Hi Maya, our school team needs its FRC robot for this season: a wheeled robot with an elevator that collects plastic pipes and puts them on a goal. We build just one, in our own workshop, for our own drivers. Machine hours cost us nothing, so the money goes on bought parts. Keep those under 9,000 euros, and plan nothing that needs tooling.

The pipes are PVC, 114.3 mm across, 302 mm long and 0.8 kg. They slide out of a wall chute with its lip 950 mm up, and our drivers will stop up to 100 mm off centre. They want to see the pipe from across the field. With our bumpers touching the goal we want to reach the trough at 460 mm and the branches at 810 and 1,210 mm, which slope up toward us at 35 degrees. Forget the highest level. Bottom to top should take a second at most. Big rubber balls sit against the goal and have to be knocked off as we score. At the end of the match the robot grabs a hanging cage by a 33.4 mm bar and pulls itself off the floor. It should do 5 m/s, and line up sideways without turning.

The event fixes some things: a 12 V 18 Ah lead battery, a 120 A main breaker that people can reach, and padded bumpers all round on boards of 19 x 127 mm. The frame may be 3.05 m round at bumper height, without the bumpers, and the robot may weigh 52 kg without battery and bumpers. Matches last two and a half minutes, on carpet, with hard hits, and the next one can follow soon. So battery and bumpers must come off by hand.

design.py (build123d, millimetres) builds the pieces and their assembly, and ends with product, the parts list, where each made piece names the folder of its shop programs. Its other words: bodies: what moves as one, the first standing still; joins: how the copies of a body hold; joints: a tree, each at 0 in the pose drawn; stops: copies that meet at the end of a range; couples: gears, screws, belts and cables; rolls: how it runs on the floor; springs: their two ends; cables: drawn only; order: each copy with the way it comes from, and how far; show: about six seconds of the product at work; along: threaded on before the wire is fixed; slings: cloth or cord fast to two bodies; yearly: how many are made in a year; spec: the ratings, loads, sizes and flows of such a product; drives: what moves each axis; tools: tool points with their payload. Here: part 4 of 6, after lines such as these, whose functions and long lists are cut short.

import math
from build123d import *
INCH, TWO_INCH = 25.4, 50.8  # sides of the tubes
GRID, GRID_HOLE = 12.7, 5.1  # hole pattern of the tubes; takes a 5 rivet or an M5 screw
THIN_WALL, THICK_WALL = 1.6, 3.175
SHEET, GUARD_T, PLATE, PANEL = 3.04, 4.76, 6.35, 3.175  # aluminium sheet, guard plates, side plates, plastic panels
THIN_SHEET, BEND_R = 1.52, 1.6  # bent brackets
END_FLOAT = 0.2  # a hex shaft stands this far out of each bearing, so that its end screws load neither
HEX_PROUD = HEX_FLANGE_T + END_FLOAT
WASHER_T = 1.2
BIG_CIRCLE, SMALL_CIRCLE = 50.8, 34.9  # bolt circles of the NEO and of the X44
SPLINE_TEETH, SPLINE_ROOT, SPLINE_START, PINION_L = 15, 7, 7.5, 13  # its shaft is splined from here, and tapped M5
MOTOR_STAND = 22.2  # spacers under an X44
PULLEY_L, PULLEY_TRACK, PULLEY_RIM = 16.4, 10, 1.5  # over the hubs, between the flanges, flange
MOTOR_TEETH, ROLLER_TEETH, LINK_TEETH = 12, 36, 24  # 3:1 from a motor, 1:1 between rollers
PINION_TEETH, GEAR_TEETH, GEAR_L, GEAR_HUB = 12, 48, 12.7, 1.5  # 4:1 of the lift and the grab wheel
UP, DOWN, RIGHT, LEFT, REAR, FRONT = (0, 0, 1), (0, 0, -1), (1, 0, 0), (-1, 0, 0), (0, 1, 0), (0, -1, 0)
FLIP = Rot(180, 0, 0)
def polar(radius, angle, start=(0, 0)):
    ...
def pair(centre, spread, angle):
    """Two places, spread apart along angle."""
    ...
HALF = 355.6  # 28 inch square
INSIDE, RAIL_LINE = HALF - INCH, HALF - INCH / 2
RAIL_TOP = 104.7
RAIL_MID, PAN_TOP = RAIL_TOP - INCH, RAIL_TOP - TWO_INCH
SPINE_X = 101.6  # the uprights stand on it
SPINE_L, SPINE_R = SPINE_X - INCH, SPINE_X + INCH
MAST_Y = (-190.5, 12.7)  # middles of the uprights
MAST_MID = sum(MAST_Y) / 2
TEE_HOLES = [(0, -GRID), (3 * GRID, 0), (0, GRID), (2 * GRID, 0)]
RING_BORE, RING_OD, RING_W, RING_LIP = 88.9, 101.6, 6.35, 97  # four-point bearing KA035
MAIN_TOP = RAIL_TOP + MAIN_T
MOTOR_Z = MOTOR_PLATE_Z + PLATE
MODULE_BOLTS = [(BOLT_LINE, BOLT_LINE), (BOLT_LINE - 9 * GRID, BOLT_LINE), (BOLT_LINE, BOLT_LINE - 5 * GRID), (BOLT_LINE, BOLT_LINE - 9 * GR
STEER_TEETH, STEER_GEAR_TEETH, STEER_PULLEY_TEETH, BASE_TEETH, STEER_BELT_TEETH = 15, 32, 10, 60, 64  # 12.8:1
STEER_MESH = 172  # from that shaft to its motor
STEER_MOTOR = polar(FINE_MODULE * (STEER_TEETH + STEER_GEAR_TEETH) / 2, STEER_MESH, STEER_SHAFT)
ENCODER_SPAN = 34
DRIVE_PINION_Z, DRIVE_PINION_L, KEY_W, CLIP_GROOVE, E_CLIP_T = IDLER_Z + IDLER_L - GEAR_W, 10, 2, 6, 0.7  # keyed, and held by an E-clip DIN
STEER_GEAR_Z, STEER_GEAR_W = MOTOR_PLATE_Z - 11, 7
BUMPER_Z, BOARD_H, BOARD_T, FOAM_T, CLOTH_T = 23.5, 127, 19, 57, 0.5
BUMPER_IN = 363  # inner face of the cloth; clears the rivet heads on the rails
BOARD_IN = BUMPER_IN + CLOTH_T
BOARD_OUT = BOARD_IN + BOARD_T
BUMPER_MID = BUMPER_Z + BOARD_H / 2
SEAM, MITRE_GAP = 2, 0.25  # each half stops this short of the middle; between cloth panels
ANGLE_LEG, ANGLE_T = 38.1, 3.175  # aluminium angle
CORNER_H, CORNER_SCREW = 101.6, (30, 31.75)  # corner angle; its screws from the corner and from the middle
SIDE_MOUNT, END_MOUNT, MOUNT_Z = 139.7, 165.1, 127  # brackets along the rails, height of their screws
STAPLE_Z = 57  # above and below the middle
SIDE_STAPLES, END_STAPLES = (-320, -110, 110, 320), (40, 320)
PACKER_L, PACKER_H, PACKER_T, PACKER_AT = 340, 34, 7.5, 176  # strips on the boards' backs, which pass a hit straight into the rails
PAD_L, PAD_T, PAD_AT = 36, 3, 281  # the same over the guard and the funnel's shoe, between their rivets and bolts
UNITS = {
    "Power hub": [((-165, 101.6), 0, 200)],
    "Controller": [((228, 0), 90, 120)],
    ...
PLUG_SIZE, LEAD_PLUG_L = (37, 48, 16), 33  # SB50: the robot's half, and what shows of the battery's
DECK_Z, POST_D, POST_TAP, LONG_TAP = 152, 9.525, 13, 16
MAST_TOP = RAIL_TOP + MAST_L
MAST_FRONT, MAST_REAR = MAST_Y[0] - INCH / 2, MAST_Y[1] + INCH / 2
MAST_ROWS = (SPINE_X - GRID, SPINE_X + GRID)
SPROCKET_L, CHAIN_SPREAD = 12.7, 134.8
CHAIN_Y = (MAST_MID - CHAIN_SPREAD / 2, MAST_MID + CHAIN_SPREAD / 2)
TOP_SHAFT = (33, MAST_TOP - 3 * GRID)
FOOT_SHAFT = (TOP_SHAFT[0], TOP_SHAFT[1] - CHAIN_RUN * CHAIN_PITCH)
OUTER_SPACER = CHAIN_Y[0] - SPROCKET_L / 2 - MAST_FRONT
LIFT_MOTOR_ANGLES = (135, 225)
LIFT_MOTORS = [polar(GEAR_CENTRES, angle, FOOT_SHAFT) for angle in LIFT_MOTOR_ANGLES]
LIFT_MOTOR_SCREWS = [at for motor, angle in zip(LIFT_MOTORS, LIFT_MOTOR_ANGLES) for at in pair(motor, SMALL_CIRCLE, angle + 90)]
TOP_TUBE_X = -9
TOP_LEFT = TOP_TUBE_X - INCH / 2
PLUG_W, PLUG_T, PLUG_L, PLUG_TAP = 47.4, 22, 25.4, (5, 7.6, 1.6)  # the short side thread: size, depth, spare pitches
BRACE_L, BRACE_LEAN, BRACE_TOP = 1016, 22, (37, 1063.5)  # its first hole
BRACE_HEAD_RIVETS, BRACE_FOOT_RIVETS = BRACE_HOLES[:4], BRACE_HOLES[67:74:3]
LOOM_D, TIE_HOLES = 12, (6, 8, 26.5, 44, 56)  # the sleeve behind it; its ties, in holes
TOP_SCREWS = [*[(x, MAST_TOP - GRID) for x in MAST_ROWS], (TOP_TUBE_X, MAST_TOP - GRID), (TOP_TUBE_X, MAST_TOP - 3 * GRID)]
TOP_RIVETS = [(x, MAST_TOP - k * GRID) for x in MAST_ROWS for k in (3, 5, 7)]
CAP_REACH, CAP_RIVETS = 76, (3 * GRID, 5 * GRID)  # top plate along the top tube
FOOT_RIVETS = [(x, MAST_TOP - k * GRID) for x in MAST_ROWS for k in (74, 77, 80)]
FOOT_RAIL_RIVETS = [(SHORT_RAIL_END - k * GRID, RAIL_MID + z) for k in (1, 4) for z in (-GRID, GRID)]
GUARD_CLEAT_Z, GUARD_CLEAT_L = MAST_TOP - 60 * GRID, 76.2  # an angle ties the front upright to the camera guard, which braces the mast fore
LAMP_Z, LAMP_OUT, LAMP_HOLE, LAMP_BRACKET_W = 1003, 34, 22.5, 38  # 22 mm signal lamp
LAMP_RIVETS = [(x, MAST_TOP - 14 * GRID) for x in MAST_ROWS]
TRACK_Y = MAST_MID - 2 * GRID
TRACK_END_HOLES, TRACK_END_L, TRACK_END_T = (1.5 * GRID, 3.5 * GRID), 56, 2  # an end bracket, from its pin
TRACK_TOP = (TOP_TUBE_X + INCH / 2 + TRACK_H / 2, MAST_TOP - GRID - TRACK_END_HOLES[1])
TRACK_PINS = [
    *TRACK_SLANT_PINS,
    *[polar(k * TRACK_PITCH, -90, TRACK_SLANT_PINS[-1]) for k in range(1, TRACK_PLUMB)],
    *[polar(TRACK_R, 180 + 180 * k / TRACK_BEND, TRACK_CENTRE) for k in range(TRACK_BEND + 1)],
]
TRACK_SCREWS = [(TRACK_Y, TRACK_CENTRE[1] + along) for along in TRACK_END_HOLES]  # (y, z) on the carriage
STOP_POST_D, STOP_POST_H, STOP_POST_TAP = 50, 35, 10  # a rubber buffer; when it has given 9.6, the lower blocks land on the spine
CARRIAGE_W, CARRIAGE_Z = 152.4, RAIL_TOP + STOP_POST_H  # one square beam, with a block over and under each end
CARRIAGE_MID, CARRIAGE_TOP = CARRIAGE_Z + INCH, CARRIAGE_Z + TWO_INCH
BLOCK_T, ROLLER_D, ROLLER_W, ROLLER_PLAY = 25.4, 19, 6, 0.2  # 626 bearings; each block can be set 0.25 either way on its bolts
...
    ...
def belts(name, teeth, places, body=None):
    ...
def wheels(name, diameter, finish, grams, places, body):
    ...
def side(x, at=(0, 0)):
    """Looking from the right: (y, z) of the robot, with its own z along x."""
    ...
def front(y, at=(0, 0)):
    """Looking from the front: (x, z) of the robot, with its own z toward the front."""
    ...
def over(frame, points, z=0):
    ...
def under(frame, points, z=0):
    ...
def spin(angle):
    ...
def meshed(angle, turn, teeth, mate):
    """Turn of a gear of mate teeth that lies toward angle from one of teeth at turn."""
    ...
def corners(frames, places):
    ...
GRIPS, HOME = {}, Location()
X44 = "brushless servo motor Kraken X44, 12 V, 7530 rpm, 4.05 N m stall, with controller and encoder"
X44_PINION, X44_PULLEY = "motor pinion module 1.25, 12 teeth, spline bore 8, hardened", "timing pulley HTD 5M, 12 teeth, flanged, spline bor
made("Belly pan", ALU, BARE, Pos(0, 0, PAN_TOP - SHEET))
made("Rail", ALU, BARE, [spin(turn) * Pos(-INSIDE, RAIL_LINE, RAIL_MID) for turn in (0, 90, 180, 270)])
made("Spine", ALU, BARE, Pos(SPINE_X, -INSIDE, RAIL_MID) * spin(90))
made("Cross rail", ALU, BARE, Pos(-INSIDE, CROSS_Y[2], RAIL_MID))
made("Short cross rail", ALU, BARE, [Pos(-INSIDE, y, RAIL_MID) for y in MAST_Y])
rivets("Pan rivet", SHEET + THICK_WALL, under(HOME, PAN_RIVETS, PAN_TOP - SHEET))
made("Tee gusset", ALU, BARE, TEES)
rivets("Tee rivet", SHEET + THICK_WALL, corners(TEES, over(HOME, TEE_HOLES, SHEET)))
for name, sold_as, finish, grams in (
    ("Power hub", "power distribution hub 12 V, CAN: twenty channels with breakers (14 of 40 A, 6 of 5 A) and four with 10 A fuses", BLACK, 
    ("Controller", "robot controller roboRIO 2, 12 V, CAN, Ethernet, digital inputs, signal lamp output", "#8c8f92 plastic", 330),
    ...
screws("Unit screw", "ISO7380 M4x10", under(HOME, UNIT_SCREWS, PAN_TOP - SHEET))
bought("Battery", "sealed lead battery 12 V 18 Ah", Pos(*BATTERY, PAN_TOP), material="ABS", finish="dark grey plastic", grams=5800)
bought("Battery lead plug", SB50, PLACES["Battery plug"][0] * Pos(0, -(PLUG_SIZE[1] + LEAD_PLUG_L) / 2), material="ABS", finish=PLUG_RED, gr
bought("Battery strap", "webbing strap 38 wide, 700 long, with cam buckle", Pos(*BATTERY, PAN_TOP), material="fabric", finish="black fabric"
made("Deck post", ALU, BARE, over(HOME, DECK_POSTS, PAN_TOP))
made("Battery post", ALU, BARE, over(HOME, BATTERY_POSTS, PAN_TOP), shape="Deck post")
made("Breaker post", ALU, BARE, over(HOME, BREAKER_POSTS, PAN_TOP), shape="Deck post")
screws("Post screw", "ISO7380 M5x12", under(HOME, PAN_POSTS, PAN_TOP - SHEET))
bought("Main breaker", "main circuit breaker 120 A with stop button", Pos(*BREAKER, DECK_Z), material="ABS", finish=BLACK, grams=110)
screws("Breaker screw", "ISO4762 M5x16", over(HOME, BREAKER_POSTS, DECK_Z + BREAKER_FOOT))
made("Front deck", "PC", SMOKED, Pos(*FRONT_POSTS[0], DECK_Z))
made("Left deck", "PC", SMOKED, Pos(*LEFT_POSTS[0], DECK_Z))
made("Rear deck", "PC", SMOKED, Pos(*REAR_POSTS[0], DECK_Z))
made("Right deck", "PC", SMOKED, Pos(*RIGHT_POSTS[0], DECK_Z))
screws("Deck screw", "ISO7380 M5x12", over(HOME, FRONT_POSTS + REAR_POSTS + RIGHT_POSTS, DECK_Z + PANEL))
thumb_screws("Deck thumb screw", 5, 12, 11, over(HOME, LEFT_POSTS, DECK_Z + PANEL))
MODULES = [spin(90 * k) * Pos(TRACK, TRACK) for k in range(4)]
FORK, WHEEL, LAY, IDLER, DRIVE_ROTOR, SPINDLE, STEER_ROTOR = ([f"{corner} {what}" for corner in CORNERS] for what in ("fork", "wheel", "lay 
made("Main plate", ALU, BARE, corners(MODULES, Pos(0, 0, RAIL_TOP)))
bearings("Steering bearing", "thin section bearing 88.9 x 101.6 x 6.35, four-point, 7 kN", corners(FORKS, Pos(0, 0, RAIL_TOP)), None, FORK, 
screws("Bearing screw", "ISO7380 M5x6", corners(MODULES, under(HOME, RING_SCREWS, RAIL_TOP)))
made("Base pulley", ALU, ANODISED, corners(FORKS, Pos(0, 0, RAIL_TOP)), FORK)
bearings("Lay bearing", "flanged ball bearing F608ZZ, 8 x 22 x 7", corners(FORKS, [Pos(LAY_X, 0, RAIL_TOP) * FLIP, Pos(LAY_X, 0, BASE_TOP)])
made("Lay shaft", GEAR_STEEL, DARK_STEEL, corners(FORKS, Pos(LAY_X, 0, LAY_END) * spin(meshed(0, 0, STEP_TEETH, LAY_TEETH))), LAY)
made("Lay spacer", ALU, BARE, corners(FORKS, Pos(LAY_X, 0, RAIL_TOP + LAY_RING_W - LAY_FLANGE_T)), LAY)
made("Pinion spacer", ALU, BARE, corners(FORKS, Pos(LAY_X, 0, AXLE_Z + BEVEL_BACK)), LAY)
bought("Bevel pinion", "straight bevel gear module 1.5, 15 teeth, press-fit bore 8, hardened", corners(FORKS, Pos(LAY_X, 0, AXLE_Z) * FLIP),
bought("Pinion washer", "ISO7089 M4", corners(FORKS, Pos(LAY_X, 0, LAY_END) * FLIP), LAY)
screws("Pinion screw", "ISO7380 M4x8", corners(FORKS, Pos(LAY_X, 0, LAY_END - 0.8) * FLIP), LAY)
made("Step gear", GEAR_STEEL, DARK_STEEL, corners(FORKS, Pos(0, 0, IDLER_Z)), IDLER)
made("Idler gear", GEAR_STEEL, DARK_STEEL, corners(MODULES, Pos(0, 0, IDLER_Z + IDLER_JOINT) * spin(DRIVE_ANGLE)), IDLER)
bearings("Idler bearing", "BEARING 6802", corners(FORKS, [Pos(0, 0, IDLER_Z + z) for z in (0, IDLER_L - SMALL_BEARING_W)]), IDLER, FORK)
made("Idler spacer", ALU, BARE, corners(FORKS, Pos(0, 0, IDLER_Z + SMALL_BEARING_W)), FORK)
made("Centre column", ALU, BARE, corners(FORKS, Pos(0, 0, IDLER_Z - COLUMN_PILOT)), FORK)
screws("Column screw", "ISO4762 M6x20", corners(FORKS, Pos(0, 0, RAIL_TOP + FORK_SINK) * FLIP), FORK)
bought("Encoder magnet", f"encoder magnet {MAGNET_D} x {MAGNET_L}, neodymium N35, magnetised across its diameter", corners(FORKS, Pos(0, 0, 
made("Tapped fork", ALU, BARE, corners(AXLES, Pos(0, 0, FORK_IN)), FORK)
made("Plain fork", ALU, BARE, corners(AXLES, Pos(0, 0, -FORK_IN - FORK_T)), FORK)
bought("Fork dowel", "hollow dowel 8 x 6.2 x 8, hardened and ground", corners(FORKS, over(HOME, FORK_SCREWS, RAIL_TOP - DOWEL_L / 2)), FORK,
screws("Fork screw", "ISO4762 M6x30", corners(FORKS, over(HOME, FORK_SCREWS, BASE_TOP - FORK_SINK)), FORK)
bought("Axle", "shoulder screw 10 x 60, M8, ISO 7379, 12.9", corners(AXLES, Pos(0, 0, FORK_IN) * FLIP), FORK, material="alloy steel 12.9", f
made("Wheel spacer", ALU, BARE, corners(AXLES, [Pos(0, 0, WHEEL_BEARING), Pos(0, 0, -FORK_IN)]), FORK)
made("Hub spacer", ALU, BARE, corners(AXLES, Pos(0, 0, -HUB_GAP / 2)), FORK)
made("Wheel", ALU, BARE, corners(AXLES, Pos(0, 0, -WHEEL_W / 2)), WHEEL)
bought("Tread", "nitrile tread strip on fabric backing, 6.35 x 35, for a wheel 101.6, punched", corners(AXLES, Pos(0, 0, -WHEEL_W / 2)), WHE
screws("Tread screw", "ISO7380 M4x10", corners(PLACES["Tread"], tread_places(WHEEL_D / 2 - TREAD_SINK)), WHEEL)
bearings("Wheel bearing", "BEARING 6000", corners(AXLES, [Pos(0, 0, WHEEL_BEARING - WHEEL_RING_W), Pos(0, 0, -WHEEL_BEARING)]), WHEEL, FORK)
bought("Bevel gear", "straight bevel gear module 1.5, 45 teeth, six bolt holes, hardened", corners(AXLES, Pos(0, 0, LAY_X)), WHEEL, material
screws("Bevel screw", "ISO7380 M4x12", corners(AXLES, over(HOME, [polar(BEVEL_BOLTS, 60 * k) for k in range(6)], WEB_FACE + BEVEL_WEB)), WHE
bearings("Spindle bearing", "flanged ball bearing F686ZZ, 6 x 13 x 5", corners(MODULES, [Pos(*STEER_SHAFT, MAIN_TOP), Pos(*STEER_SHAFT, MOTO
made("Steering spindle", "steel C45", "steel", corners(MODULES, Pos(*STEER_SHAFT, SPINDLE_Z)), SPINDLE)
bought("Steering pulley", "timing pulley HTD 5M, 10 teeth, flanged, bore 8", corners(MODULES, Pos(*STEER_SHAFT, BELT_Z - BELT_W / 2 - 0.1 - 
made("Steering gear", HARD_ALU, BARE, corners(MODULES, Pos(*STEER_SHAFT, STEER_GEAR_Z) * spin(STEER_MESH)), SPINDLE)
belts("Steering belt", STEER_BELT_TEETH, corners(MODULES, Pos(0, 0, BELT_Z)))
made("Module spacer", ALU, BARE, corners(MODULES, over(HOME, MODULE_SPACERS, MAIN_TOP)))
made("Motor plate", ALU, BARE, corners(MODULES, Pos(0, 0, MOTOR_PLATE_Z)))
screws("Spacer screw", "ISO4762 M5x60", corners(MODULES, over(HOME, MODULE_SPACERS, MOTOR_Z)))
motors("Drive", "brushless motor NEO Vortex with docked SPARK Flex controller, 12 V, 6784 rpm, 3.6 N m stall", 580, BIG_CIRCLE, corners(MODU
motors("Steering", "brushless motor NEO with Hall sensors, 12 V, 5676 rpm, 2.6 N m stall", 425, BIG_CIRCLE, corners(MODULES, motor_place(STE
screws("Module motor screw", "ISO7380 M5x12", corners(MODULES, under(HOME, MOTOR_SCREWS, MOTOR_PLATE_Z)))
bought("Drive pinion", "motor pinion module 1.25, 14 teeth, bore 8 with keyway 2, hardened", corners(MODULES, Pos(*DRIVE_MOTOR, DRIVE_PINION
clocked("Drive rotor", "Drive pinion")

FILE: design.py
bought("Drive clip", "DIN6799 6", [Pos(at.position) * Pos(0, 0, -E_CLIP_T) for at in PLACES["Drive pinion"]], DRIVE_ROTOR)
bought("Steering pinion", "motor pinion module 0.8, 15 teeth, press-fit bore 8, hardened", corners(MODULES, Pos(*STEER_MOTOR, STEER_GEAR_Z - 1) * spin(meshed(STEER_MESH, STEER_MESH, STEER_GEAR_TEETH, STEER_TEETH))), STEER_ROTOR, material="steel", finish="steel", grams=5)
bought("Steering encoder", "absolute magnetic encoder CANcoder, 12 V, CAN", corners(MODULES, Pos(0, 0, MOTOR_Z) * spin(45)), material="PC", finish="#6d6a5c plastic", grams=12)
screws("Encoder screw", "ISO4762 M3x10", corners(MODULES, over(HOME, pair((0, 0), ENCODER_SPAN, 45), MOTOR_Z + 4)))
screws("Module bolt", "ISO4762 M5x70", corners(MODULES, over(HOME, MODULE_BOLTS, MAIN_TOP)))
bought("Module nut", "ISO7040 M5", corners(MODULES, under(HOME, MODULE_BOLTS, PAN_TOP)))

# Bumpers: the right half, then the left
HALVES = [HOME, spin(180)]
FACE = Pos(0, BOARD_IN, BUMPER_MID)
SIDES = corners(HALVES, spin(-90) * FACE)
ENDS = corners(HALVES, [FACE, spin(180) * FACE * Rot(0, 180, 0)])
BOARD = Rot(90, 0, 0) * Pos(0, 0, -BOARD_T)
HEEL = BOARD_OUT + ANGLE_T
CORNER_ANGLES = corners(HALVES, [Location(Plane((HEEL, way * HEEL, BUMPER_MID), x_dir=(0, -way, 0), z_dir=(0, 0, -way))) for way in (1, -1)])
MOUNTS = corners(HALVES, [spin(turn) * Pos(along, 0) for turn, along in ((-90, -SIDE_MOUNT), (-90, SIDE_MOUNT), (0, END_MOUNT), (180, -END_MOUNT))])
INWARD, OUTWARD = Rot(90, 0, 0), Rot(-90, 0, 0)
made("Side board", "plywood", "plywood", corners(SIDES, BOARD))
made("End board", "plywood", "plywood", corners(ENDS, BOARD))
made("Packer", "pine", "pine", [at * Pos(0, -PACKER_T / 2) for at in (SIDES[0], *over(SIDES[1], pair((0, 0), 2 * PACKER_AT, 0)), *corners(ENDS, Pos(PACKER_AT, 0)))])
made("Packer pad", "pine", "pine", over(SIDES[0], pair((0, -PAD_T / 2), 2 * PAD_AT, 0)))
made("Corner angle", ALU, BARE, CORNER_ANGLES)
bought("Corner screw", "WOOD 4x16", corners(CORNER_ANGLES, [at for z in (CORNER_SCREW[1], -CORNER_SCREW[1]) for at in (Pos(CORNER_SCREW[0], 0, z) * INWARD, Pos(0, CORNER_SCREW[0] + GRID / 2, z) * Rot(0, -90, 0))]))
bought("Tee nut", "tee nut M6 x 12, ribbed barrel, steel", corners(MOUNTS, Pos(0, BOARD_OUT, MOUNT_Z) * OUTWARD), material="mild steel", finish="zinc steel", grams=4.4, threads=[{"male": False, "d": 6, "pitch": 1, "from": [0, 0, -10.7], "to": [0, 0, 1.3]}])
made("Side foam", "foam", "dark grey foam", SIDES)
made("End foam", "foam", "dark grey foam", ENDS)
made("Side cloth", "fabric", BLUE, SIDES)
made("End cloth", "fabric", BLUE, ENDS)
made("End patch", "fabric", BLUE, corners(ENDS, side(SEAM)))
bought("Staple", "staple 53/8, crown 11.4 x leg 8, fine wire", [frame * Pos(x, -CLOTH_T, z) * INWARD for k in (0, 1) for frame, row in ((SIDES[k], SIDE_STAPLES), *[(end, END_STAPLES) for end in ENDS[2 * k :][:2]]) for x in row for z in (-STAPLE_Z, STAPLE_Z)], material="zinc steel", finish="zinc steel", grams=0.09)
made("Bumper bracket", ALU, BARE, corners(MOUNTS, Location(Plane((0, BUMPER_IN, RAIL_TOP), x_dir=FRONT, z_dir=LEFT))))
rivets("Bracket rivet", ANGLE_T + THICK_WALL, corners(MOUNTS, over(HOME, pair((0, RAIL_LINE), 2 * GRID, 0), RAIL_TOP + ANGLE_T)))
thumb_screws("Thumb screw", 6, 20, 22, corners(MOUNTS, Pos(0, BUMPER_IN - ANGLE_T, MOUNT_Z) * INWARD))

# Lift
FRONT_OUT, REAR_OUT = front(MAST_FRONT - PLATE), front(MAST_REAR + PLATE)
SHAFTS = ["foot shaft", "top shaft"]
SHAFT_AT = [FOOT_SHAFT, TOP_SHAFT]
CAPS = [Pos(SPINE_X, MAST_FRONT, MAST_TOP), Pos(SPINE_X, MAST_REAR, MAST_TOP + GUARD_T) * FLIP]
LAMP = Pos(SPINE_X, MAST_REAR, LAMP_Z)
made("Upright", ALU, BARE, [Location(Plane((SPINE_X, y, MAST_TOP), x_dir=DOWN, z_dir=REAR)) for y in MAST_Y])
made("Foot gusset", ALU, BARE, front(MAST_FRONT, FOOT_SHAFT))
made("Gearbox plate", ALU, BARE, front(MAST_REAR + PLATE, FOOT_SHAFT))
rivets("Foot rivet", PLATE + THIN_WALL, over(FRONT_OUT, FOOT_RIVETS) + under(REAR_OUT, FOOT_RIVETS))
rivets("Foot rail rivet", PLATE + THICK_WALL, over(FRONT_OUT, FOOT_RAIL_RIVETS) + under(REAR_OUT, FOOT_RAIL_RIVETS))
made("Upright plug", ALU, BARE, [Pos(SPINE_X, y, MAST_TOP - PLUG_L) for y in MAST_Y])
made("Top tube", ALU, BARE, Pos(TOP_TUBE_X, MAST_FRONT, MAST_TOP - INCH) * spin(90))
made("End plug", ALU, BARE, [Location(Plane((TOP_TUBE_X, y - way * PLUG_L, MAST_TOP - INCH), x_dir=UP, z_dir=(0, way, 0))) for y, way in ((MAST_FRONT, -1), (MAST_REAR, 1))])
screws("Plug screw", "ISO7380 M5x8", over(side(SPINE_R), [(y, MAST_TOP - GRID) for y in MAST_Y]))

screws("End plug screw", "ISO7380 M5x12", under(side(TOP_LEFT), [(MAST_FRONT + GRID, MAST_TOP - INCH), (MAST_REAR - GRID, MAST_TOP - INCH)]))
made("Front gusset", ALU, BARE, front(MAST_FRONT, TOP_SHAFT))
made("Rear gusset", ALU, BARE, front(MAST_REAR + PLATE, TOP_SHAFT))
screws("Top screw", "ISO4762 M5x20", over(FRONT_OUT, TOP_SCREWS) + under(REAR_OUT, TOP_SCREWS))
rivets("Top rivet", PLATE + THIN_WALL, over(FRONT_OUT, TOP_RIVETS) + under(REAR_OUT, TOP_RIVETS))
made("Brace", ALU, BARE, front(MAST_Y[0], BRACE_TOP) * spin(-90 - BRACE_LEAN) * Pos(-GRID, 0))
rivets("Brace rivet", PLATE + THIN_WALL, over(FRONT_OUT, BRACE_HEAD_RIVETS))
bought("Cable tie", "black nylon cable tie, 4.8 wide, 200 long", [front(MAST_Y[0], BRACE_TOP) * spin(-90 - BRACE_LEAN) * Location(Plane((hole * GRID, 0, 0), x_dir=REAR, z_dir=LEFT)) for hole in TIE_HOLES], material="PA6", finish=BLACK, grams=0.9)
made("Top plate", ALU, BARE, CAPS)
screws("Cap screw", "ISO7380 M5x16", [Pos(SPINE_X, y, MAST_TOP + GUARD_T) for y in MAST_Y])
rivets("Cap rivet", GUARD_T + THIN_WALL, [Pos(TOP_TUBE_X, y, MAST_TOP + GUARD_T) for along in CAP_RIVETS for y in (MAST_FRONT + along, MAST_REAR - along)])
hex_bearings("Lift bearing", [at for shaft in SHAFT_AT for at in over(FRONT_OUT, [shaft]) + under(REAR_OUT, [shaft])], None, SHAFTS)
made("Lift shaft", HARD_ALU, ANODISED, over(REAR_OUT, SHAFT_AT, -HEX_PROUD), SHAFTS)
shaft_ends("Lift shaft", [at for shaft in SHAFT_AT for at in over(FRONT_OUT, [shaft], HEX_PROUD) + under(REAR_OUT, [shaft], -HEX_PROUD)], SHAFTS)
made("Outer spacer", "PETG", WHITE, [*over(front(MAST_FRONT + OUTER_SPACER), SHAFT_AT), front(MAST_REAR, TOP_SHAFT)], [*SHAFTS, "top shaft"])
made("Middle spacer", "PETG", WHITE, over(front(CHAIN_Y[1] - SPROCKET_L / 2), SHAFT_AT), SHAFTS)
made("Gear spacer", "PETG", WHITE, front(MAST_REAR - GEAR_L, FOOT_SHAFT), "foot shaft")
bought("Sprocket", "hub sprocket #25, 22 teeth, 12.7 hex bore", [front(y, shaft) for shaft in SHAFT_AT for y in CHAIN_Y], SHAFTS, material="aluminium", finish=ANODISED, grams=26)
made("Lift gear", HARD_ALU, BARE, front(MAST_REAR, FOOT_SHAFT), "foot shaft", shape="Hex gear")
LIFT_ROTORS = ["upper lift rotor", "lower lift rotor"]
motors("Lift", X44, 340, SMALL_CIRCLE, [REAR_OUT * Pos(*at) * spin(angle + 90) for at, angle in zip(LIFT_MOTORS, LIFT_MOTOR_ANGLES)], None, LIFT_ROTORS)
bought("Lift pinion", X44_PINION, [front(MAST_REAR + PLATE - SPLINE_START, at) * spin(meshed(angle, 0, GEAR_TEETH, PINION_TEETH)) for at, angle in zip(LIFT_MOTORS, LIFT_MOTOR_ANGLES)], LIFT_ROTORS, material="steel", finish="steel", grams=11)
splined_on("Lift", "Lift pinion", LIFT_ROTORS)
screws("Lift motor screw", "ISO7380 M5x12", over(front(MAST_REAR), LIFT_MOTOR_SCREWS))
# A master link, without its middle plates, holds each end of a chain: one pin passes the anchor and the chain's last bush, the other the anchor alone
bought("Chain", "roller chain 04C-1 (#25), 338 pitches, with inline tensioner and two clip-type master links #25-2", [front(y, FOOT_SHAFT) for y in CHAIN_Y], material="steel", finish=DARK_STEEL, grams=300)
bought("Stop post", "rubber buffer 50 x 35, 55 Shore A, one plate tapped M8", Pos(SPINE_X, MAST_MID, RAIL_TOP), material="rubber NR", finish="black rubber", grams=105, threads=tapped(8, [(0, 0)], STOP_POST_TAP, way=1))
screws("Stop post screw", "ISO4762 M8x12", Pos(SPINE_X, MAST_MID, RAIL_TOP - THICK_WALL) * FLIP)
bought("Home sensor", "inductive proximity sensor 5 to 30 V, range 4, three-wire", front(MAST_REAR, HOME_SENSOR), material="ABS", finish=BLACK, grams=15, threads=tapped(5, [(0, 0)], 8, way=1))
screws("Home sensor screw", "ISO4762 M5x12", under(REAR_OUT, [HOME_SENSOR]))
bought("Energy chain", "energy chain, pitch 25, 33 x 15 outside, bend radius 48, 41 links", front(TRACK_Y), material="PA6", finish=BLACK, grams=190)
bought("Energy chain end", "end bracket for an energy chain 33 x 15", [front(TRACK_Y, TRACK_TOP), front(TRACK_Y, TRACK_PINS[-1]) * Rot(0, 180, 0)], [None, "carriage"], material="PA6", finish=BLACK, grams=7)
rivets("Energy chain rivet", TRACK_END_T + THIN_WALL, over(side(TOP_TUBE_X + INCH / 2 + TRACK_END_T), [(TRACK_Y, TRACK_TOP[1] + along) for along in TRACK_END_HOLES]))
screws("Energy chain screw", "ISO7380 M5x8", under(side(SPINE_L - PLATE - TRACK_END_T), TRACK_SCREWS), "carriage")
made("Lamp bracket", SHEET_ALU, BARE, LAMP)
rivets("Lamp rivet", THIN_SHEET + THIN_WALL, under(front(MAST_REAR + THIN_SHEET), LAMP_RIVETS))
for name, place, finish, grams in (("Lamp", HOME, BLACK, 30), ("Lamp lens", Pos(0, 0, 24), "#ff9a12 plastic", 10), ("Lamp nut", Pos(0, 0, -THIN_SHEET - 6), WHITE, 4)):
    bought(name, "signal lamp 22 mm, LED, 12 V, amber", LAMP * Pos(0, LAMP_OUT) * place, material="PC", finish=finish, grams=grams)

BLOCKS = [Pos(SPINE_X, MAST_MID, z) * spin(turn) * Pos(0, MAST_Y[0] + INCH / 2 - MAST_MID) for z in (CARRIAGE_Z - BLOCK_T, CARRIAGE_TOP) for turn in (0, 180)]
EARS = [Pos(x, EAR, BLOCK_T / 2) * Rot(90, 0, 0) for x in (-ROLLER_OUT, ROLLER_OUT)]
SNOUTS = [Pos(way * NOSE, ROLLER_IN, BLOCK_T / 2) * Rot(0, way * 90, 0) for way in (-1, 1)]
BLOCK_BOLTS = [(x, MAST_MID + way * (MAST_MID - MAST_Y[0] - INCH / 2 - BLOCK_BOLT)) for way in (-1, 1) for x in MAST_ROWS]
CHAIN_FACE = side(SPINE_L - PLATE)
made("Carriage beam", ALU, BARE, Pos(SPINE_X, MAST_MID - CARRIAGE_W / 2, CARRIAGE_MID) * spin(90), "carriage")
made("Carriage post", ALU, BARE, [Location(Plane((SPINE_R + CARRIAGE_POST_W / 2, y, CARRIAGE_Z), x_dir=UP, z_dir=REAR)) for y in CARRIAGE_Y], "carriage")
made("Chain plate", ALU, BARE, side(SPINE_L - PLATE, (MAST_MID, CARRIAGE_Z)), "carriage")
rivets("Carriage rivet", PLATE + THICK_WALL, under(CHAIN_FACE, CARRIAGE_RIVETS), "carriage")
made("Chain anchor", ALU, BARE, [Location(Plane((SPINE_L - PLATE, y, ANCHOR_Z - way * ANCHOR_L / 2), x_dir=(0, way, 0), z_dir=(0, 0, way))) for y, way in zip(CHAIN_Y, (1, -1))], "carriage")
screws("Anchor screw", "ISO4762 M5x10", under(CHAIN_FACE, ANCHOR_SCREWS, -ANCHOR_T), "carriage")
screws("Carriage bolt", "ISO4762 M5x110", under(CHAIN_FACE, CARRIAGE_BOLTS), "carriage")
made("Bearing block", ALU, ANODISED, BLOCKS, "carriage")
screws("Block bolt", "ISO4762 M5x110", under(HOME, BLOCK_BOLTS, CARRIAGE_Z - BLOCK_T + BLOCK_SINK), "carriage")
bought("Block nut", "ISO7040 M5", over(HOME, BLOCK_BOLTS, CARRIAGE_TOP + BLOCK_T), "carriage")
made("Roller spacer", ALU, BARE, corners(BLOCKS, EARS), "carriage")
bought("Edge roller", "BEARING 626", corners(BLOCKS, [at * Pos(0, 0, ROLLER_STAND) for at in EARS]), "carriage")
screws("Edge roller screw", "ISO4762 M6x45", corners(BLOCKS, [at * Pos(0, 0, ROLLER_STAND + ROLLER_W) for at in EARS]), "carriage")
bought("Roller shim", "shim ring 6 x 10 x 1", corners(BLOCKS, SNOUTS), "carriage", material="steel", finish="steel", grams=0.4)
bought("Face roller", "BEARING 626", corners(BLOCKS, [at * Pos(0, 0, 1) for at in SNOUTS]), "carriage")
screws("Face roller screw", "ISO4762 M6x20", corners(BLOCKS, [at * Pos(0, 0, 1 + ROLLER_W) for at in SNOUTS]), "carriage")

# Scorer
INNER_OUT, OUTER_OUT = side(CHANNEL_X - PLATE), side(CHANNEL_R + PLATE)
ROLLERS = ["upper roller", "lower roller"]
SCORER_FLOOR = Location(Plane((CHANNEL_X + CHANNEL_W / 2, *on_floor(0)), x_dir=RIGHT, z_dir=RAMP_PLANE.z_dir))
FLOOR_BLOCK_AT = [(x * (CHANNEL_W - BLOCK_SIDE) / 2, along) for x in (-1, 1) for along in FLOOR_BLOCKS]
WHEEL_X = (CHANNEL_X + MOTOR_STAND, CHANNEL_R - MOTOR_STAND - WHEEL_L)
SCORER_BELT, ROLLER_BELT, HORN_BELT = (MOTOR_BELT_TEETH, ROLLER_TEETH, MOTOR_TEETH, SCORER_MOTOR_ANGLE), (ROLLER_BELT_TEETH, LINK_TEETH, LINK_TEETH, SLOPE), (HORN_BELT_TEETH, LINK_TEETH, LINK_TEETH, HORN_ANGLE)
MOTOR_PULLEY_IN = (PULLEY_L - PULLEY_TRACK) / 2 - PULLEY_RIM
made("Carrier plate", ALU, BARE, side(CARRIER_X, CARRIAGE_BOLTS[0]), "carriage")
rivets("Post rivet", PLATE + THIN_WALL, over(side(CARRIER_X + PLATE), CARRIAGE_POST_RIVETS), "carriage")
bought("Carriage nut", "ISO7040 M5", over(side(CARRIER_X + PLATE), CARRIAGE_BOLTS), "carriage")
made("Inner plate", ALU, BARE, side(CHANNEL_X - PLATE, LOWER), "carriage")
made("Outer plate", "PC", "clear", side(CHANNEL_R, LOWER), "carriage")
made("Scorer standoff", ALU, ANODISED, over(side(CHANNEL_X), [BAND_POST, *SCORER_STANDOFFS]), "carriage")
screws("Inner standoff screw", "ISO4762 M5x16", under(INNER_OUT, [BAND_POST, *SCORER_STANDOFFS]), "carriage")
screws("Outer plate screw", "ISO4762 M5x16", over(OUTER_OUT, SCORER_STANDOFFS + FLOOR_SCREWS[2:]), "carriage")
screws("Low plate screw", "ISO7380 M5x16", over(OUTER_OUT, FLOOR_SCREWS[:2]), "carriage")
screws("Carrier screw", "ISO4762 M5x25", under(side(CARRIER_X), FLOOR_SCREWS), "carriage")
made("Floor block", ALU, BARE, over(SCORER_FLOOR, FLOOR_BLOCK_AT, -PANEL - BLOCK_SIDE / 2), "carriage")
made("Scorer floor", "PC", "clear", SCORER_FLOOR * Pos(0, 0, -PANEL), "carriage")
screws("Floor screw", "ISO7380 M4x12", over(SCORER_FLOOR, FLOOR_BLOCK_AT), "carriage")
bought("Beam sensor", "laser distance sensor LaserCAN, 12 V, CAN", [INNER_OUT * Pos(*at) * spin(SLOPE) * FLIP for at in BEAM_SENSORS], "carriage", material="ABS", finish=BLACK, grams=8, threads=tapped(3, pair((0, 0), BEAM_SPAN, 0), 7, way=1))
bought("Grommet", "push-in cable grommet for a 14 hole, bore 11", under(INNER_OUT, [MOTOR_LEADS]), "carriage", material="rubber", finish="black rubber", grams=0.7)
screws("Beam sensor screw", "ISO7380 M3x12", over(side(CHANNEL_X), BEAM_SCREWS), "carriage")
made("Scorer motor spacer", ALU, ANODISED, over(side(CHANNEL_X), SCORER_MOTOR_SCREWS), "carriage", shape="Motor spacer")
motors("Scorer", X44, 340, SMALL_CIRCLE, side(CHANNEL_X + MOTOR_STAND, SCORER_MOTOR) * spin(SCORER_MOTOR_ANGLE + 90) * FLIP, "carriage", "scorer rotor")
screws("Scorer motor screw", "ISO4762 M5x35", under(INNER_OUT, SCORER_MOTOR_SCREWS), "carriage")
bought("Scorer motor pulley", X44_PULLEY, side(CHANNEL_X + MOTOR_PULLEY_IN, SCORER_MOTOR) * spin(pulley_turn(*SCORER_BELT)), "scorer rotor", material="aluminium", finish=BARE, grams=8)
splined_on("Scorer", "Scorer motor pulley", "scorer rotor")
hex_bearings("Inner roller bearing", under(INNER_OUT, [UPPER, LOWER]), "carriage", ROLLERS)
hex_bearings("Outer roller bearing", [side(CHANNEL_R + PLATE, UPPER), side(BOSS_END, LOWER)], "carriage", ROLLERS)
made("Upper shaft", HARD_ALU, ANODISED, side(SHAFT_START, UPPER), "upper roller")
made("Lower shaft", HARD_ALU, ANODISED, side(SHAFT_START, LOWER), "lower roller")
shaft_ends("Roller", [side(SHAFT_START, UPPER) * FLIP, side(UPPER_END, UPPER), side(SHAFT_START, LOWER) * FLIP, side(HORN_END, LOWER)], ROLLERS)
made("Roller pulley", "PA12", BLACK, side(CHANNEL_X, UPPER), "upper roller")
made("Link pulley", "PA12", "#8f9092 plastic", over(side(CHANNEL_R - PULLEY_L), [UPPER, LOWER]), ROLLERS)
made("Short spacer", "PETG", BLACK, [side(CHANNEL_X + PULLEY_L, UPPER), *over(side(CHANNEL_R - MOTOR_STAND), [UPPER, LOWER])], ["upper roller", *ROLLERS])
made("End spacer", "PETG", BLACK, side(CHANNEL_X, LOWER), "lower roller")
made("Wheel gap spacer", "PETG", BLACK, over(side(WHEEL_X[0] + WHEEL_L), [UPPER, LOWER]), ROLLERS)
made("Boss spacer", "PETG", BLACK, side(CHANNEL_R, LOWER), "lower roller")
wheels("Upper wheel", SCORER_WHEEL_D, "black rubber", 62, [side(x, UPPER) for x in WHEEL_X], "upper roller")
wheels("Lower wheel", SCORER_WHEEL_D, "#8a8780 plastic", 62, [side(x, LOWER) for x in WHEEL_X], "lower roller")
belts("Scorer belt", MOTOR_BELT_TEETH, side(CHANNEL_X + PULLEY_L / 2, UPPER), "carriage")
belts("Roller belt", ROLLER_BELT_TEETH, side(CHANNEL_R - PULLEY_L / 2, LOWER), "carriage")
made("Horn boss", ALU, BARE, side(CHANNEL_R, LOWER), "carriage")
made("Thrust ring", "acetal (POM)", WHITE, side(CHANNEL_R + PLATE, LOWER), "carriage")
made("Peg", ALU, BARE, over(OUTER_OUT, [BAND_POST, STOP_PEG]), "carriage")
screws("Peg screw", "ISO4762 M5x55", over(OUTER_OUT, [BAND_POST, STOP_PEG], PEG_L), "carriage")
washers("Peg washer", under(side(CHANNEL_R), [STOP_PEG]), "carriage")
bought("Peg nut", "ISO7040 M5", under(side(CHANNEL_R - WASHER_T), [STOP_PEG]), "carriage")

# Horn
HORN_IN, HORN_OUT = side(HORN_X), side(HORN_OUTER_X + PLATE)
made("Inner horn plate", "PC", "clear", side(HORN_X, LOWER), "horn")
made("Outer horn plate", "PC", "clear", side(HORN_OUTER_X, LOWER), "horn")
made("Finger", "PC", "clear", [side(x, FINGER_BOLTS[0]) for x in (HORN_X + PLATE, HORN_OUTER_X - PLATE)], "horn")
made("Finger spacer", ALU, ANODISED, over(HORN_IN, FINGER_BOLTS, 2 * PLATE), "horn")
made("Horn tie", ALU, ANODISED, over(HORN_IN, HORN_TIES, PLATE), "horn")
screws("Horn bolt", "ISO7380 M5x40", under(HORN_IN, HORN_TIES + FINGER_BOLTS), "horn")
bought("Horn nut", "ISO7040 M5", over(HORN_OUT, HORN_TIES + FINGER_BOLTS), "horn")
hex_bearings("Horn bearing", [*under(HORN_IN, [HORN]), *over(HORN_OUT, [HORN, LOWER])], "horn", ["horn wheel", "horn wheel", "lower roller"])
made("Horn shaft", HARD_ALU, ANODISED, side(HORN_WHEEL_X, HORN), "horn wheel")
overhung_ends("Horn", side(HORN_WHEEL_X, HORN) * FLIP, side(HORN_END, HORN), "horn wheel")
wheels("Horn wheel", HORN_WHEEL_D, "#2a6cc8 plastic", 104, side(HORN_WHEEL_X, HORN), "horn wheel")
made("Horn wheel spacer", "PETG", BLACK, side(HORN_WHEEL_X + WHEEL_L, HORN), "horn wheel")
made("Horn pulley spacer", "PETG", BLACK, side(HORN_X + PLATE, HORN), "horn wheel")
made("Horn pulley", "PA12", "#8f9092 plastic", over(side(HORN_OUTER_X - PULLEY_L), [LOWER, HORN]), ["lower roller", "horn wheel"], shape="Link pulley")
belts("Horn belt", HORN_BELT_TEETH, side(HORN_OUTER_X - PULLEY_L / 2, LOWER), "horn")
BAND_X = HORN_X + PLATE + HORN_GAP / 2
bought("Rubber band", "latex band 12 x 1.5, 70 round, stretched", side(BAND_X - 6, BAND_POST), "carriage", material="rubber NR", finish="#d8b583 plastic", grams=1.3)

# Funnel
RAMP_AT = Location(RAMP_PLANE)
GUSSET_X = (SPINE_R, HALF)
GUSSET_OUT, SHOE_OUT = ([side(x + thick) for x in GUSSET_X] for thick in (SHEET, GUARD_T))
LEG_FACE = Location(Plane((LEG_X[0], *polar(INCH / 2, LEG_LEAN + 180, LEG_TOP)), x_dir=RIGHT, z_dir=(0, *polar(1, LEG_LEAN + 180))))
RAMP_TEES = [RAMP_AT * Pos(LEG_X[0], along, -INCH) * spin(turn) * FLIP for along, turn in ((BACK_LINE, -90), (BRIDGE, 0))]
FEED_BELT = (FEED_BELT_TEETH, ROLLER_TEETH, MOTOR_TEETH, FEED_MOTOR_ANGLE)
TRUSS_OUT = side(HALF + PLATE)
made("Funnel leg", ALU, BARE, [side(x, LEG_TOP) * spin(LEG_LEAN - 90) for x in LEG_X])
made("Funnel strut", ALU, BARE, [side(x, STRUT_FOOT) * spin(90 - STRUT_LEAN) for x in LEG_X])
made("Funnel beam", ALU, BARE, side(RAIL_LINE, on_beam(0)) * spin(SLOPE))
made("Runner", ALU, BARE, [side(x, on_beam(0)) * spin(SLOPE) for x in (LEG_X[0], INNER_RUNNER_X)])
made("Back tube", ALU, BARE, RAMP_AT * Pos(INSIDE - BACK_TUBE_L, BACK_LINE, -INCH / 2))
made("Bridge tube", ALU, BARE, RAMP_AT * Pos(SPINE_R, BRIDGE, -INCH / 2))
made("Ramp gusset", ALU, BARE, RAMP_TEES, shape="Tee gusset")
made("Bridge gusset", ALU, BARE, over(RAMP_AT, BRIDGE_RIVETS[:1], -INCH - SHEET))
made("Corner gusset", ALU, BARE, over(RAMP_AT, CORNER_RIVETS[:1], -INCH - SHEET))
rivets("Ramp rivet", SHEET + THIN_WALL, corners(RAMP_TEES, over(HOME, TEE_HOLES, SHEET)) + under(RAMP_AT, BRIDGE_RIVETS + CORNER_RIVETS, -INCH - SHEET))
made("Fork gusset", ALU, BARE, [side(x, FORK_RIVETS[0]) for x in GUSSET_X])
made("Head gusset", ALU, BARE, [side(x, HEAD_RIVETS[0]) for x in GUSSET_X])
made("Shoe gusset", ALU, BARE, [side(x, SHOE_BOLTS[0]) for x in GUSSET_X])
rivets("Gusset rivet", SHEET + THIN_WALL, corners(GUSSET_OUT, over(HOME, FORK_RIVETS + HEAD_RIVETS)))
rivets("Shoe leg rivet", GUARD_T + THIN_WALL, corners(SHOE_OUT, over(HOME, SHOE_LEG_RIVETS)))
screws("Spine bolt", "ISO4762 M5x65", over(SHOE_OUT[0], SHOE_BOLTS))
screws("Shoe bolt", "ISO7380 M5x40", over(SHOE_OUT[1], SHOE_BOLTS))
bought("Shoe nut", "ISO7040 M5", under(side(SPINE_L), SHOE_BOLTS) + under(side(INSIDE), SHOE_BOLTS))
made("Funnel stay", ALU, BARE, Pos(SPINE_X, MAST_REAR, STAY_Z) * spin(90))
rivets("Stay rivet", ANGLE_T + THIN_WALL, under(front(MAST_REAR + ANGLE_T), STAY_RIVETS))
screws("Stay bolt", "ISO7380 M5x45", over(side(FEED_LEFT), STAY_BOLTS))
bought("Stay nut", "ISO7040 M5", under(side(SPINE_X - ANGLE_T), STAY_BOLTS))
made("Feed plate", "PC", "clear", side(SPINE_R, FEED))
made("Feed truss", ALU, BARE, side(HALF, FEED))
rivets("Knee rivet", PLATE + THIN_WALL, over(side(FEED_LEFT), KNEE_RIVETS) + over(TRUSS_OUT, KNEE_RIVETS))
made("Sponsor panel", "PC", "#4a4534 plastic", LEG_FACE)
rivets("Panel rivet", PANEL + THIN_WALL, over(LEG_FACE, [(x - LEG_X[0], -hole * GRID) for x in LEG_X for hole in SPONSOR_HOLES], PANEL))
made("Funnel floor", "PC", "clear", Location(FLOOR_WALL))
rivets("Floor rivet", PANEL + THIN_WALL, over(RAMP_AT, FLOOR_RIVETS, PANEL))
made("Funnel roof", "PC", "clear", Location(ROOF_WALL))
made("Left wall", "PC", "clear", Location(LEFT_WALL))
made("Right wall", "PC", "clear", Location(RIGHT_WALL))
made("Throat wall", "PC", "clear", Location(THROAT_WALL))
for name, (a, b, cuts) in SEAMS.items():
    made(name, SHEET_ALU, BARE, [tab_place(a, b, cut) for cut in cuts])
rivets("Tab rivet", PANEL + TAB_T, [at for _, at in TAB_RIVETS])
made("Front clip", "PA12", BLACK, CLIP_PLACES[0])
made("Rear clip", "PA12", BLACK, CLIP_PLACES[1])
rivets("Clip rivet", CLIP_T + THIN_WALL, over(side(HALF + CLIP_T), [on_beam(hole + step) for hole in CLIP_HOLES for step in (-1, 1)]))
rivets("Wall rivet", CLIP_T + PANEL, [Location(Plane(at, z_dir=-RIGHT_WALL.z_dir)) for at in CLIP_RIVETS])
made("Feed tie", ALU, ANODISED, side(FEED_LEFT, FEED_TIE))
screws("Feed tie screw", "ISO4762 M5x16", under(side(SPINE_R), [FEED_TIE]) + over(TRUSS_OUT, [FEED_TIE]))
hex_bearings("Feed bearing", under(side(SPINE_R), [FEED]) + over(TRUSS_OUT, [FEED]), None, "feed roller")
made("Feed shaft", HARD_ALU, ANODISED, side(SPINE_R - HEX_PROUD, FEED), "feed roller")
shaft_ends("Feed shaft", under(side(SPINE_R), [FEED], -HEX_PROUD) + over(TRUSS_OUT, [FEED], HEX_PROUD), "feed roller")
made("Left feed spacer", "PETG", BLACK, side(FEED_LEFT, FEED), "feed roller")
made("Right feed spacer", "PETG", BLACK, side(FEED_WHEEL_X + 2 * FEED_WHEEL_L, FEED), "feed roller")
wheels("Feed wheel", FEED_WHEEL_D, "black rubber", 16, [side(FEED_WHEEL_X + k * FEED_WHEEL_L, FEED) for k in (0, 1)], "feed roller")
made("Feed pulley", "PA12", BLACK, side(HALF - PULLEY_L, FEED), "feed roller", shape="Roller pulley")
made("Feed motor spacer", ALU, ANODISED, over(side(HALF - MOTOR_STAND), FEED_MOTOR_SCREWS), shape="Motor spacer")

motors("Feed", X44, 340, SMALL_CIRCLE, side(HALF - MOTOR_STAND, FEED_MOTOR) * spin(FEED_MOTOR_ANGLE + 90), None, "feed rotor")
screws("Feed motor screw", "ISO4762 M5x35", over(TRUSS_OUT, FEED_MOTOR_SCREWS))
bought("Feed motor pulley", X44_PULLEY, side(HALF - PULLEY_L + MOTOR_PULLEY_IN, FEED_MOTOR) * spin(pulley_turn(*FEED_BELT)), "feed rotor", material="aluminium", finish=BARE, grams=8)
splined_on("Feed", "Feed motor pulley", "feed rotor")
belts("Feed belt", FEED_BELT_TEETH, side(HALF - PULLEY_L / 2, FEED))
bought("Loom tie", "black nylon cable tie, 4.8 wide, 100 long", [Location(Plane((Vector(a) + Vector(b)) / 2, z_dir=Vector(b) - Vector(a))) for a, b in (FEED_LOOM[k : k + 2] for k in FEED_TIES)], material="PA6", finish=BLACK, grams=0.4)

# Camera guard
GUARD_OUT = side(HALF + GUARD_T)
made("Inner guard", ALU, BARE, side(SPINE_R, STOP_BAR))
made("Outer guard", ALU, BARE, side(HALF, STOP_BAR))
rivets("Guard rivet", GUARD_T + THICK_WALL, over(side(GUARD_LEFT), GUARD_INNER_RIVETS) + over(GUARD_OUT, GUARD_OUTER_RIVETS))
made("Guard cleat", ALU, BARE, Pos(SPINE_R, MAST_FRONT, GUARD_CLEAT_Z) * spin(180))
rivets("Cleat rivet", ANGLE_T + THIN_WALL, over(front(MAST_FRONT - ANGLE_T), CLEAT_RIVETS))
screws("Cleat bolt", "ISO4762 M5x16", over(side(GUARD_LEFT), CLEAT_BOLTS))
bought("Cleat nut", "ISO7040 M5", under(side(SPINE_R - ANGLE_T), CLEAT_BOLTS))
made("Stop bar", ALU, BARE, side(GUARD_LEFT, STOP_BAR))
made("Camera mount", "PETG", "#b9b7b0 plastic", MOUNT_HOME)
bought("Mount insert", "INSERT M5x8", MOUNT_INSERTS)
screws("Guard screw", "ISO4762 M5x12", under(side(SPINE_R), [STOP_BAR, *MOUNT_SCREWS]) + over(GUARD_OUT, [STOP_BAR, *MOUNT_SCREWS]))
bought("Camera", "vision camera Limelight 4, 12 V 12 W, Ethernet", Location(CAMERA_FACE), material="aluminium", finish=ANODISED, grams=115)
bought("Radio", "robot radio VH-109, 12 V 10 W, Ethernet", Location(RADIO_FACE), material="aluminium", finish=ANODISED, grams=250)
screws("Camera screw", "TAPPING 4.2x19", [at * Pos(0, 0, 8) for at in CAMERA_SCREWS + RADIO_SCREWS])

CLIMB_FRONT = front(-CLIMB_Y)
ARM = Pos(PIVOT[0], ARM_Y, PIVOT[1]) * Rot(0, ARM_DROOP, 0)
HEAD = ARM * side(ARM_L - ARM_TAIL)
CORD_POST = ARM * front(-INCH, (CORD_LEVER, 0))
CHEEK_TOP = 2 * PLATE + GEAR_L
GRAB_END = -HEX_PROUD - SHORT_SPACER - WHEEL_L
COIL = front(SPRING_Y, PIVOT) * FLIP
LATCH_AT = HEAD * Pos(*LATCH, PLATE + END_FLOAT / 2)
made("Climber plate", ALU, BARE, [front(-CLIMB_IN, PIVOT), front(CLIMB_Y, PIVOT)])
rivets("Climber rivet", PLATE + THICK_WALL, over(front(CLIMB_IN), CLIMB_RIVETS))
rivets("Sunk rivet", PLATE - RIVET_SINK + THICK_WALL, under(front(-CLIMB_IN - RIVET_SINK), CLIMB_RIVETS))
made("Winch plate", ALU, BARE, front(WINCH_MOTOR_Y, (WINCH[0], DECK_Z)))
rivets("Winch plate rivet", WINCH_PLATE_T + THICK_WALL, under(front(WINCH_MOTOR_Y), WINCH_RIVETS), metal="steel")
rivets("Brace foot rivet", PLATE + THIN_WALL, under(front(-CLIMB_IN), BRACE_FOOT_RIVETS))
bought("Pivot bush", "sintered bronze bush, flanged, 10 x 13 x 8", under(front(-CLIMB_IN), [PIVOT]) + over(front(CLIMB_IN), [PIVOT]), material="sintered bronze", finish="bronze", grams=4)
made("Pivot shaft", HARD_ALU, BARE, ARM * Location(Plane((0, -PIVOT_END - ARM_Y, 0), x_dir=UP, z_dir=REAR)), "arm")
shaft_ends("Pivot", over(front(-PIVOT_END), [PIVOT]) + under(front(PIVOT_END), [PIVOT]), "arm")
made("Climber arm", ALU, BARE, ARM * Pos(-ARM_TAIL, 0), "arm")
screws("Arm bolt", "ISO4762 M5x35", ARM * Pos(0, 0, INCH / 2), "arm")
bought("Arm nut", "ISO7040 M5", ARM * Pos(0, 0, -INCH / 2) * FLIP, "arm")
screws("Spring screw", "ISO4762 M5x12", ARM * Pos(0, SPRING_Y - SPRING_PEG - ARM_Y, PIVOT_D / 2), "arm")
bought("Arm spring", "torsion spring, wire 3, coil 26, 16 turns, wound 250 degrees", COIL, material="spring steel", finish="steel", grams=80)
made("Arm plug", ALU, BARE, HEAD * Pos(0, 0, -ARM_PLUG_L), "arm")
made("Cord post", ALU, BARE, CORD_POST, "arm")
bought("Cord washer", "large washer M8, 8.4 x 24 x 2", CORD_POST * Pos(0, 0, CORD_POST_L), "arm", material="steel", finish=DARK_STEEL, grams=6)
screws("Cord bolt", "ISO4762 M8x25", CORD_POST * Pos(0, 0, CORD_POST_L + CORD_WASHER_T), "arm")
screws("Arm plug screw", "ISO4762 M5x12", ARM * Pos(ARM_L - ARM_TAIL - GRID, 0, -INCH / 2) * FLIP, "arm")
made("Head plate", ALU, ANODISED, HEAD, "arm")
screws("Head screw", "ISO7380 M5x16", over(HEAD, [(-GRID, 0), (GRID, 0)], PLATE), "arm")
made("Cheek spacer", ALU, BARE, over(HEAD, CHEEK_SCREWS, PLATE), "arm")
made("Cheek plate", ALU, BARE, HEAD * Pos(*GRAB, PLATE + GEAR_L), "arm")
screws("Cheek screw", "ISO4762 M5x25", over(HEAD, CHEEK_SCREWS, CHEEK_TOP), "arm")
made("Latch post", ALU, BARE, over(HEAD, [LATCH, LATCH_PEG], PLATE), "arm", shape="Cheek spacer")
made("Latch", HARD_ALU, BARE, LATCH_AT, "latch")
bought("Latch spring", "torsion spring, wire 1, coil 11.6, 5 turns, wound 30 degrees", LATCH_AT * Pos(0, 0, PLATE), "arm", material="spring steel", finish="steel", grams=1.4)
washers("Latch washer", over(HEAD, [LATCH, LATCH_PEG], PLATE + GEAR_L), "arm")
screws("Latch screw", "ISO4762 M5x20", over(HEAD, [LATCH, LATCH_PEG], PLATE + GEAR_L + WASHER_T), "arm")
hex_bearings("Grab bearing", under(HEAD, [GRAB]) + over(HEAD, [GRAB], CHEEK_TOP), "arm", "grab wheel")
made("Grab shaft", HARD_ALU, ANODISED, HEAD * Pos(*GRAB, GRAB_END), "grab wheel")
overhung_ends("Grab", HEAD * Pos(*GRAB, GRAB_END) * FLIP, HEAD * Pos(*GRAB, CHEEK_TOP + HEX_PROUD), "grab wheel")
made("Grab gear", HARD_ALU, BARE, HEAD * Pos(*GRAB, PLATE), "grab wheel", shape="Hex gear")
made("Grab spacer", "PETG", BLACK, HEAD * Pos(*GRAB, GRAB_END + WHEEL_L), "grab wheel", shape="Short spacer")
wheels("Grab wheel", SCORER_WHEEL_D, "black rubber", 62, HEAD * Pos(*GRAB, GRAB_END), "grab wheel")
made("Grab motor spacer", ALU, ANODISED, over(HEAD, GRAB_MOTOR_SCREWS, PLATE), "arm", shape="Motor spacer")
motors("Grab", X44, 340, SMALL_CIRCLE, HEAD * Pos(*GRAB_MOTOR, PLATE + MOTOR_STAND) * spin(GRAB_MOTOR_ANGLE + 90) * FLIP, "arm", "grab rotor")
screws("Grab motor screw", "ISO4762 M5x35", under(HEAD, GRAB_MOTOR_SCREWS), "arm")
bought("Grab pinion", X44_PINION, HEAD * Pos(*GRAB_MOTOR, PLATE + MOTOR_PULLEY_IN) * spin(meshed(GRAB_MOTOR_ANGLE, 0, GEAR_TEETH, PINION_TEETH)), "grab rotor", material="steel", finish="steel", grams=11)
splined_on("Grab", "Grab pinion", "grab rotor")
hex_bearings("Winch bearing", [CLIMB_FRONT * Pos(*WINCH), front(WINCH_PLATE_Y, WINCH)], None, "winch")
screws("Winch bearing screw", "ISO4762 M5x16", over(CLIMB_FRONT, WINCH_SCREWS))
bought("Winch bearing nut", "ISO7040 M5", under(front(-CLIMB_IN), WINCH_SCREWS))
made("Winch shaft", GEAR_STEEL, DARK_STEEL, front(WINCH_MOTOR_Y + WINCH_SOCKET, WINCH), "winch")
shaft_ends("Winch shaft", over(CLIMB_FRONT, [WINCH], HEX_PROUD), "winch")
made("Spool", HARD_ALU, ANODISED, front(SPOOL_Y + height(SPOOL), WINCH), "winch")
bought("Collar", "clamping shaft collar, 12.7 hex bore", [front(y, WINCH) for y in (COLLAR_L - CLIMB_IN, SPOOL_Y, SPOOL_Y + height(SPOOL) + COLLAR_L)], "winch", material="aluminium", finish=BARE, grams=12, threads=[{"male": False, "d": 3, "pitch": 0.5, "from": list((COLLAR_SCREW * Pos(0, 0, -3.5)).position), "to": list((COLLAR_SCREW * Pos(0, 0, -12)).position)}])

screws("Collar screw", "ISO4762 M3x10", corners(PLACES["Collar"], COLLAR_SCREW), "winch")
motors("Winch", "planetary gear motor: Kraken X44 with 100:1 gearbox and anti-backdrive brake, 12.7 hex socket, 12 V, 75 rpm", 820, BIG_CIRCLE, front(WINCH_MOTOR_Y, WINCH), None, "winch")
screws("Winch motor screw", "ISO7380 M5x16", over(front(WINCH_PLATE_Y), WINCH_SCREWS))


def copies(name, shape):
    return [at * shape for at in PLACES[name]]


if __name__ == "__main__":
    assembly = Compound(children=[
        *copies("Belly pan", make_belly_pan()),  # Belly pan
        *copies("Rail", make_rail()),  # Rail
        *copies("Spine", make_spine()),  # Spine
        *copies("Cross rail", make_cross_rail()),  # Cross rail
        *copies("Short cross rail", make_short_cross_rail()),  # Short cross rail
        *copies("Pan rivet", rivet(GRIPS["Pan rivet"])),  # Pan rivet
        *copies("Tee gusset", make_tee_gusset()),  # Tee gusset
        *copies("Tee rivet", rivet(GRIPS["Tee rivet"])),  # Tee rivet
        *copies("Power hub", power_hub()),  # Power hub
        *copies("Controller", controller()),  # Controller
        *copies("Battery plug", unit(PLUG_SIZE, UNITS["Battery plug"][0][2], [(0, 0, 20, 14, 2)])),  # Battery plug
        *copies("Gyro", unit((45, 45, 13), UNITS["Gyro"][0][2])),  # Gyro
        *copies("Steering controller", unit((70, 35, 23), UNITS["Steering controller"][0][2], [(0, 0, 30, 20, 2)])),  # Steering controller
        *copies("Unit screw", button_screw(4, 10)),  # Unit screw
        *copies("Battery", battery()),  # Battery
        *copies("Battery lead plug", unit((PLUG_SIZE[0], LEAD_PLUG_L, PLUG_SIZE[2]), None)),  # Battery lead plug
        *copies("Battery strap", battery_strap()),  # Battery strap
        *copies("Deck post", make_deck_post()),  # Deck post
        *copies("Battery post", make_deck_post()),  # Battery post
        *copies("Breaker post", make_deck_post()),  # Breaker post
        *copies("Post screw", button_screw(5, 12)),  # Post screw
        *copies("Main breaker", main_breaker()),  # Main breaker
        *copies("Breaker screw", cap_screw(5, 16)),  # Breaker screw
        *copies("Front deck", make_front_deck()),  # Front deck
        *copies("Left deck", make_left_deck()),  # Left deck
        *copies("Rear deck", make_rear_deck()),  # Rear deck
        *copies("Right deck", make_right_deck()),  # Right deck
        *copies("Deck screw", button_screw(5, 12)),  # Deck screw
        *copies("Deck thumb screw", thumb_screw(5, 12, [(20, 4)])),  # Deck thumb screw
        *copies("Main plate", make_main_plate()),  # Main plate
        *copies("Steering bearing outer ring", ring(RING_OD, 95.45, RING_W)),  # Steering bearing outer ring
        *copies("Steering bearing inner ring", ring(95.05, RING_BORE, RING_W)),  # Steering bearing inner ring
        *copies("Bearing screw", button_screw(5, 6)),  # Bearing screw
        *copies("Base pulley", make_base_pulley()),  # Base pulley
